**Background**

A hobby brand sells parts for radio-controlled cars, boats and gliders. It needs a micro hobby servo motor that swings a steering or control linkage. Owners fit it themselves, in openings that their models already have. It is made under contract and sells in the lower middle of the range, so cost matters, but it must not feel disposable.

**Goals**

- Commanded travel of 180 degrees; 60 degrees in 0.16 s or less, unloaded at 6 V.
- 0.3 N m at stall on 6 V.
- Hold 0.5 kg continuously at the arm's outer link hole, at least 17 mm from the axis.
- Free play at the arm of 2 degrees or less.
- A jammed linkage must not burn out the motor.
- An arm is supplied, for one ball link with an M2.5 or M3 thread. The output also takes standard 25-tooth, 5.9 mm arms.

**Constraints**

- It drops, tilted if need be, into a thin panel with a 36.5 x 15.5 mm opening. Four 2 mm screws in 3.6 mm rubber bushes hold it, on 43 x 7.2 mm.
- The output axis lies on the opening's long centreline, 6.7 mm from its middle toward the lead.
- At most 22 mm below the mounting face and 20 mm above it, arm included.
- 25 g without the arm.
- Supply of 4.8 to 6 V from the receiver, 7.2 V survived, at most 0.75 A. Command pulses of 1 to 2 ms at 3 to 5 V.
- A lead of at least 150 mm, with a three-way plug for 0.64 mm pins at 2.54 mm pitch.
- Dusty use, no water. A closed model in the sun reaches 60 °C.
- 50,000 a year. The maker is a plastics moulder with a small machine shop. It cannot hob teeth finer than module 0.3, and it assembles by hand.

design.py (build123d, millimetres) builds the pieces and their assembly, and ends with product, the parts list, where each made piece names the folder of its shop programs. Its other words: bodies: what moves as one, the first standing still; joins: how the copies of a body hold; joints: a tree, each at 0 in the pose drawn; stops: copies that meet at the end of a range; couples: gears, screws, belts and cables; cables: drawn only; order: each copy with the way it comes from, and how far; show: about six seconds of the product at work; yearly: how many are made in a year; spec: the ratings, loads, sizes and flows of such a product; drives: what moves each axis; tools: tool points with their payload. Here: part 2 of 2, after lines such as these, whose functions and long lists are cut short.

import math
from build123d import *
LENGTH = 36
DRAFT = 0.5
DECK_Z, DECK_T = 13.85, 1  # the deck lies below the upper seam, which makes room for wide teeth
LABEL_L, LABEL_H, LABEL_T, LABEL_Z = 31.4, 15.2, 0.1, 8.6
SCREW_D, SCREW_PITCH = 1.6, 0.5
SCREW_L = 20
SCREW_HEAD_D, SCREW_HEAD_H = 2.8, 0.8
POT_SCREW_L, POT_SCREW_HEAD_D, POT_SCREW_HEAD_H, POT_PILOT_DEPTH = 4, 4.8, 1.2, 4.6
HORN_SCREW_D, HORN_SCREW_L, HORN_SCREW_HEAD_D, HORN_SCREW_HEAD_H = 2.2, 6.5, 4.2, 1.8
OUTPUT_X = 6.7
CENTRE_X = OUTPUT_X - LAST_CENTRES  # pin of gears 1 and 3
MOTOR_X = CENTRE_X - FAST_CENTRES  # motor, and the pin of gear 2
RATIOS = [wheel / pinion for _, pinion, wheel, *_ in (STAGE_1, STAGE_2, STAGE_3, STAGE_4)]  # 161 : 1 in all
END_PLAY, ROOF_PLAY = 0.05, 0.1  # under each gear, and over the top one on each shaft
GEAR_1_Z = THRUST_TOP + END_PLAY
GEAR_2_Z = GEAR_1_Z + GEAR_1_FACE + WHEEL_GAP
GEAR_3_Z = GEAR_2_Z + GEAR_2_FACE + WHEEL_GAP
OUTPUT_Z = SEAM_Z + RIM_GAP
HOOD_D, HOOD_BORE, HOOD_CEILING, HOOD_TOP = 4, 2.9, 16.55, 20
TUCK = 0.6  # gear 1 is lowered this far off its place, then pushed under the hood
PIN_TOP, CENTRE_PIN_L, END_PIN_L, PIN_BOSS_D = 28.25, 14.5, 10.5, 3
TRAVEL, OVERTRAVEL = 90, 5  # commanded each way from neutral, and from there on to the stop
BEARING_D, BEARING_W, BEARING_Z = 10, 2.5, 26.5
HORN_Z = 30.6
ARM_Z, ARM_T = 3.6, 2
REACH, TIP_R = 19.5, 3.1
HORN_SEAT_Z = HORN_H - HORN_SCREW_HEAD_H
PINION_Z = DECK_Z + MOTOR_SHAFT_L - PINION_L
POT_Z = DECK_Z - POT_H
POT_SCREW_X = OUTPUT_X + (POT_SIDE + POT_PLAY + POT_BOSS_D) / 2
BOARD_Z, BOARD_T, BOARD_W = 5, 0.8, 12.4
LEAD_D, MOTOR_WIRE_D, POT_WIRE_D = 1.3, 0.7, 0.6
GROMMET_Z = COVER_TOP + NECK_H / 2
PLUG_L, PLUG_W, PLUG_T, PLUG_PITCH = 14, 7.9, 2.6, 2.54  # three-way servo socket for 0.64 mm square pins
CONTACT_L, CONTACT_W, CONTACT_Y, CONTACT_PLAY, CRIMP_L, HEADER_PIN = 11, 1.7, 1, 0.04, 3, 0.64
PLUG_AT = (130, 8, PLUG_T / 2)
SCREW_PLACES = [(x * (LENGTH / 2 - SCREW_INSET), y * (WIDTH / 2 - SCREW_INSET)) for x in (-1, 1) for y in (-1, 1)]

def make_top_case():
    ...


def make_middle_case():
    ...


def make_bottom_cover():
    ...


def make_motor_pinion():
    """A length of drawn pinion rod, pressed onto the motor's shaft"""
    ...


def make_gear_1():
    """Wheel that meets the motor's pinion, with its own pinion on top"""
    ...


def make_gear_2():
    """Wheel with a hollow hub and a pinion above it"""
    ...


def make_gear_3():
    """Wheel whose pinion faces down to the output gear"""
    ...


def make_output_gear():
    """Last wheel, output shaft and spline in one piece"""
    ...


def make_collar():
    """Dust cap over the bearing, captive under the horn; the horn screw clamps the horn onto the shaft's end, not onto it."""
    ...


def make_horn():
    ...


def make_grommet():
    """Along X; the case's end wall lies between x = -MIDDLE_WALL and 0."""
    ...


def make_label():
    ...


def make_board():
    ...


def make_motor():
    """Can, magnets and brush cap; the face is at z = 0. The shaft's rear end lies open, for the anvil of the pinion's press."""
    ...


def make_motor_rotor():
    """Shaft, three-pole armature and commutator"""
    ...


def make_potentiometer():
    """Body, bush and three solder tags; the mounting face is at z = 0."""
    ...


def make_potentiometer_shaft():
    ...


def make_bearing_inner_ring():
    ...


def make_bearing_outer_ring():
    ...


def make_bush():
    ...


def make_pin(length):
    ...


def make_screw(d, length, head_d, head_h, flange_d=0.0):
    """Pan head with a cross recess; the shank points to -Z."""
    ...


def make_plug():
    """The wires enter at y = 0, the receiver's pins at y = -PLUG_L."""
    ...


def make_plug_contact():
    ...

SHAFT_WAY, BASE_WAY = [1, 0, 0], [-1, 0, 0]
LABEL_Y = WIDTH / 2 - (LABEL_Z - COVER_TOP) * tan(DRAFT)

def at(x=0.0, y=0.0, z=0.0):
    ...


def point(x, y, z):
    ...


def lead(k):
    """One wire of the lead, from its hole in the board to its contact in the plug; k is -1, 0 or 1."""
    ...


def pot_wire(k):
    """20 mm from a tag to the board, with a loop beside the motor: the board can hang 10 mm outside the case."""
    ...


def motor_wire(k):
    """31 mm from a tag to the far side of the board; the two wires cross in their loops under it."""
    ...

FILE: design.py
if __name__ == "__main__":
    case_screw = make_screw(SCREW_D, SCREW_L, SCREW_HEAD_D, SCREW_HEAD_H)
    contact = make_plug_contact()
    assembly = Compound(children=[
        at() * make_middle_case(),  # Middle case-1
        at() * make_top_case(),  # Top case-1
        at() * make_bottom_cover(),  # Bottom cover-1
        at(0, LABEL_Y, LABEL_Z) * Rot(DRAFT - 90, 0, 0) * make_label(),  # Label-1
        at(LENGTH / 2, 0, GROMMET_Z) * make_grommet(),  # Grommet-1
        *[at(x, y, SCREW_HEAD_H) * Rot(180, 0, 0) * case_screw for x, y in SCREW_PLACES],  # Case screw
        at(MOTOR_X, 0, DECK_Z) * make_motor(),  # Motor-1
        at(MOTOR_X, 0, DECK_Z) * make_motor_rotor(),  # Motor rotor-1
        at(MOTOR_X, 0, PINION_Z) * make_motor_pinion(),  # Motor pinion-1
        at(CENTRE_X, 0, PIN_TOP - CENTRE_PIN_L) * make_pin(CENTRE_PIN_L),  # Centre pin-1
        at(MOTOR_X, 0, PIN_TOP - END_PIN_L) * make_pin(END_PIN_L),  # End pin-1
        at(CENTRE_X, 0, GEAR_1_Z) * make_gear_1(),  # First gear-1
        at(MOTOR_X, 0, GEAR_2_Z) * make_gear_2(),  # Second gear-1
        at(CENTRE_X, 0, GEAR_3_Z) * make_gear_3(),  # Third gear-1
        at(OUTPUT_X, 0, OUTPUT_Z) * make_output_gear(),  # Output gear-1
        at(OUTPUT_X, 0, OUTPUT_Z) * make_bush(),  # Bush-1
        at(OUTPUT_X, 0, BEARING_Z) * make_bearing_inner_ring(),  # Bearing inner ring-1
        at(OUTPUT_X, 0, BEARING_Z) * make_bearing_outer_ring(),  # Bearing outer ring-1
        at(OUTPUT_X, 0, BEARING_Z + BEARING_W + ROOF_PLAY) * make_collar(),  # Collar-1
        at(OUTPUT_X, 0, HORN_Z) * make_horn(),  # Horn-1
        at(OUTPUT_X, 0, HORN_Z + HORN_SEAT_Z) * make_screw(HORN_SCREW_D, HORN_SCREW_L, HORN_SCREW_HEAD_D, HORN_SCREW_HEAD_H),  # Horn screw-1
        at(OUTPUT_X, 0, DECK_Z) * make_potentiometer(),  # Potentiometer-1
        at(OUTPUT_X, 0, DECK_Z) * make_potentiometer_shaft(),  # Potentiometer shaft-1
        at(POT_SCREW_X, 0, POT_Z) * Rot(180, 0, 0) * make_screw(SCREW_D, POT_SCREW_L, SCREW_HEAD_D, POT_SCREW_HEAD_H, POT_SCREW_HEAD_D),  # Potentiometer screw-1
        at(0, 0, BOARD_Z) * make_board(),  # Control board-1
        Pos(PLUG_AT) * make_plug(),  # Plug-1
        *[Pos(PLUG_AT) * Pos(k * PLUG_PITCH, -CONTACT_Y, 0) * contact for k in (-1, 0, 1)],  # Plug contact
    ])

MOTOR = "brushed DC motor 12 x 12 mm, neodymium magnets, 6 V, 12000 rpm, 3 mN m and 0.7 A at stall, knurled 1 mm shaft"
POTENTIOMETER = "rotary potentiometer 9 mm, 5 kohm linear, 270 degrees"
BEARING = "ball bearing MR106, open, 6 x 10 x 2.5"
PLUG = "servo plug for the 6 V DC supply and the pulse, 3-way 2.54 mm with crimp contacts, 3 A"
CASE_SCREWS = [f"Case screw-{n}" for n in range(1, 5)]


def screw_thread(d, pitch, length):
    return [{"male": True, "d": d, "pitch": -pitch, "from": [0, 0, 0], "to": [0, 0, -length]}]


def hinge(name, x, z):
    return {"name": name, "type": "hinge", "on": "case", "moves": name, "at": point(x, 0, z), "axis": SHAFT_WAY}


product = {
    "name": "Micro servo, 25 g",
    "yearly": 50000,
    "pieces": {
        "Top case": {"folder": "top_case", "material": "PA6-GF30", "finish": "#2b2c2f plastic"},
        "Middle case": {"folder": "middle_case", "material": "PA6-GF30", "finish": "#252628 plastic"},
        "Bottom cover": {"folder": "bottom_cover", "material": "PA6-GF30", "finish": "#252628 plastic"},
        "Label": {"folder": "label", "material": "PET", "finish": "#d2382a plastic"},
        "Grommet": {"folder": "grommet", "material": "rubber NBR", "finish": "black rubber"},
        "Motor pinion": {"folder": "motor_pinion", "material": "brass C360", "finish": "brass"},
        "First gear": {"folder": "first_gear", "material": "PPA-GF30", "finish": "white plastic"},
        "Second gear": {"folder": "second_gear", "material": "PPA-GF30", "finish": "#efe9d8 plastic"},
        "Third gear": {"folder": "third_gear", "material": "PPA-GF30", "finish": "#d9d4c4 plastic"},
        "Output gear": {"folder": "output_gear", "material": "PPA-GF30", "finish": "#e6e2d6 plastic"},
        "Collar": {"folder": "collar", "material": "acetal (POM)", "finish": "#b8262a plastic"},
        "Horn": {"folder": "horn", "material": "aluminium 6061-T6", "finish": "gold"},  # anodised and dyed gold
        "Control board": {"folder": "control_board", "material": "FR4", "finish": "green"},
        "Motor": {"bought": MOTOR, "material": "steel", "finish": "zinc steel", "grams": 5.4},  # can, magnets and plastic brush cap
        "Motor rotor": {"bought": MOTOR, "material": "steel", "finish": "copper", "grams": 2.5},  # steel core and copper windings
        "Potentiometer": {"bought": POTENTIOMETER, "material": "PBT-GF30", "finish": "black plastic", "grams": 0.75},
        "Potentiometer shaft": {"bought": POTENTIOMETER, "material": "PBT-GF30", "finish": "dark grey plastic", "grams": 0.25},
        "Bearing inner ring": {"bought": BEARING, "material": "bearing steel 100Cr6", "finish": "steel", "grams": 0.2},
        "Bearing outer ring": {"bought": BEARING, "material": "bearing steel 100Cr6", "finish": "steel", "grams": 0.45},
        "Bush": {"bought": "sintered bronze bush 4 x 7 x 3, oil-filled", "material": "sintered bronze", "finish": "bronze", "grams": 0.53},
        "Centre pin": {"bought": "hardened ground dowel pin 1.2 x 14.5", "material": "bearing steel 100Cr6", "finish": "steel", "grams": 0.13},
        "End pin": {"bought": "hardened ground dowel pin 1.2 x 10.5", "material": "bearing steel 100Cr6", "finish": "steel", "grams": 0.09},
        "Case screw": {"bought": "thread-forming screw 1.6 x 20, miniature pan head, cross recess", "material": "steel", "finish": "blackened steel",
                       "grams": 0.29, "threads": screw_thread(SCREW_D, SCREW_PITCH, SCREW_L)},
        "Potentiometer screw": {"bought": "thread-forming screw 1.6 x 4, washer head, cross recess", "material": "steel", "finish": "zinc steel",
                                "grams": 0.15, "threads": screw_thread(SCREW_D, SCREW_PITCH, POT_SCREW_L)},
        "Horn screw": {"bought": "TAPPING 2.2x6.5", "finish": "blackened steel"},
        "Plug": {"bought": PLUG, "material": "PA6", "finish": "black plastic", "grams": 0.25},
        "Plug contact": {"bought": PLUG, "material": "brass C260", "finish": "gold", "grams": 0.08},
    },
    "bodies": {
        "case": ["Middle case-1"],
        "output": ["Output gear-1", "Bush-1", "Bearing inner ring-1", "Collar-1", "Horn-1", "Horn screw-1", "Potentiometer shaft-1"],
        "third gear": ["Third gear-1"],
        "second gear": ["Second gear-1"],
        "first gear": ["First gear-1"],
        "rotor": ["Motor rotor-1", "Motor pinion-1"],
    },
    "joins": [
        ["Motor pinion-1", "Motor rotor-1", "press"],
        ["Bush-1", "Output gear-1", "press"],
        ["Motor-1", "Middle case-1", "glue"],
        ["Label-1", "Middle case-1", "glue"],  # its lower edge also laps onto the bottom cover
    ],
    "joints": [
        {**hinge("output", OUTPUT_X, BEARING_Z), "range": [-TRAVEL, TRAVEL]},
        hinge("third gear", CENTRE_X, GEAR_3_Z),
        hinge("second gear", MOTOR_X, HOOD_TOP),
        hinge("first gear", CENTRE_X, GEAR_1_Z),
        hinge("rotor", MOTOR_X, DECK_Z),
    ],
    "stops": [{"joint": "output", "at": side * (TRAVEL + OVERTRAVEL), "between": ["Output gear-1", "Top case-1"]} for side in (-1, 1)],
    "couples": [
        {"follows": "third gear", "drive": "output", "ratio": -RATIOS[3], "between": ["Third gear-1", "Output gear-1"]},
        {"follows": "second gear", "drive": "third gear", "ratio": -RATIOS[2], "between": ["Second gear-1", "Third gear-1"]},
        {"follows": "first gear", "drive": "second gear", "ratio": -RATIOS[1], "between": ["First gear-1", "Second gear-1"]},
        {"follows": "rotor", "drive": "first gear", "ratio": -RATIOS[0], "between": ["Motor pinion-1", "First gear-1"]},
    ],
    # Behind the bridge and its shunt the motor stalls at 0.66 A and 2.83 mN m: x 161 x 0.66 = 0.30 N m; 12000 rpm / 161 = 60 degrees in 0.14 s
    # Rated load takes 0.22 A and leaves 0.4 W in the motor, which the case gives off; after 2 s of stall the controller falls back to that current.
    "drives": [{"joint": "output", "by": ["Motor-1", "Motor rotor-1"], "rated": 0.1, "peak": 0.3, "speed": 420, "brake": False}],
    "tools": [{"on": "Horn-1", "at": point(OUTPUT_X - REACH, 0, HORN_Z + ARM_Z + ARM_T), "payload_kg": 0.5}],
    # Supply: 4.8 to 6 V from the receiver (a charged pack's 7.2 V does no harm), 0.66 A at stall, by the red and brown wires (26 AWG) to J1.
    # Pulse: 1 to 2 ms, 3 to 5 V high, by the orange wire to J1.
    # Logic: 3.3 V and 10 mA from the regulator U2, for the controller U1 and the potentiometer.
    # Motor M1: the bridge Q1 to Q4 (4 A, with dead time; the controller holds it to 0.66 A by the shunt R2), by two wires (28 AWG).
    # Potentiometer RV1: three wires (32 AWG), its wiper on the controller's converter.
    # There is no brake and no stop button: without pulses or supply the motor gets no current.
    "cables": [
        *[{"d": LEAD_D, "finish": f"{colour} plastic", "through": lead(k)} for k, colour in ((-1, "#4a2a1c"), (0, "#a3241c"), (1, "#c97a1c"))],
        *[{"d": POT_WIRE_D, "finish": f"{colour} plastic", "through": pot_wire(k)} for k, colour in ((-1, "red"), (0, "white"), (1, "black"))],
        *[{"d": MOTOR_WIRE_D, "finish": f"{colour} plastic", "through": motor_wire(k)} for k, colour in ((0, "black"), (1, "red"))],
    ],
    # The lead, with its grommet, and the potentiometer are soldered to the board on the bench. The board hangs beside the case while the
    # potentiometer and the motor go in; the motor's wires are soldered to its tags at the open rim, and the loops are folded in with the board.
    # The pinion is pressed on until the flat ram meets the shaft's end. Neutral and end points are written to the controller before the cover goes on.
    "order": [
        {"put": ["Middle case-1"]},
        {"put": ["First gear-1"], "path": [[0, TUCK, 0], [10, 0, 0]]},
        {"put": ["Centre pin-1", "End pin-1"], "from": SHAFT_WAY, "travel": 10},
        {"put": ["Potentiometer-1", "Potentiometer shaft-1"], "from": BASE_WAY, "travel": 25},
        {"put": ["Potentiometer screw-1"], "from": BASE_WAY, "travel": 16},
        {"group": "motor", "steps": [
            {"put": ["Motor-1", "Motor rotor-1"]},
            {"put": ["Motor pinion-1"], "from": SHAFT_WAY, "travel": 4},
        ]},
        {"put": ["@motor"], "from": BASE_WAY, "travel": 20},
        {"put": ["Control board-1"], "from": BASE_WAY, "travel": 10},
        {"put": ["Grommet-1"], "from": BASE_WAY, "travel": 6},
        {"put": ["Plug-1", "Plug contact-1", "Plug contact-2", "Plug contact-3"], "from": [0, -1, 0], "travel": 10},
        {"put": ["Second gear-1"], "from": SHAFT_WAY, "travel": 12},
        {"group": "output", "steps": [
            {"put": ["Output gear-1"]},
            {"put": ["Bush-1"], "from": BASE_WAY, "travel": 5},
        ]},
        {"put": ["@output"], "from": SHAFT_WAY, "travel": 14},
        {"put": ["Third gear-1"], "from": SHAFT_WAY, "travel": 16},
        {"put": ["Bearing inner ring-1", "Bearing outer ring-1"], "from": SHAFT_WAY, "travel": 10},
        {"put": ["Top case-1"], "from": SHAFT_WAY, "travel": 20},
        {"put": ["Bottom cover-1"], "from": BASE_WAY, "travel": 8},
        {"put": CASE_SCREWS, "from": BASE_WAY, "travel": 25},
        {"put": ["Label-1"], "from": [0, 0, 1], "travel": 5},
        {"put": ["Collar-1"], "from": SHAFT_WAY, "travel": 8},
        {"put": ["Horn-1"], "from": SHAFT_WAY, "travel": 6},
        {"put": ["Horn screw-1"], "from": SHAFT_WAY, "travel": 10},
    ],
    "show": [
        {"move": {"output": -TRAVEL}, "seconds": 1.5},
        {"move": {"output": -60}, "seconds": 0.7},
        {"move": {"output": -30}, "seconds": 0.7},
        {"move": {"output": 10}, "seconds": 0.8},
        {"move": {"output": -TRAVEL}, "seconds": 1.1},
        {"move": {"output": 0}, "seconds": 1.2},
    ],
    "spec": {
        "grams": 27,
        "volts": 6,
        "loads": [{"joint": "output", "newton_metres": 0.3}],
        "work": [{"drive": "rotor", "by": "motor", "out": "output", "travel": 2 * TRAVEL, "newtons": 100, "rated": 2.83}],
    },
}
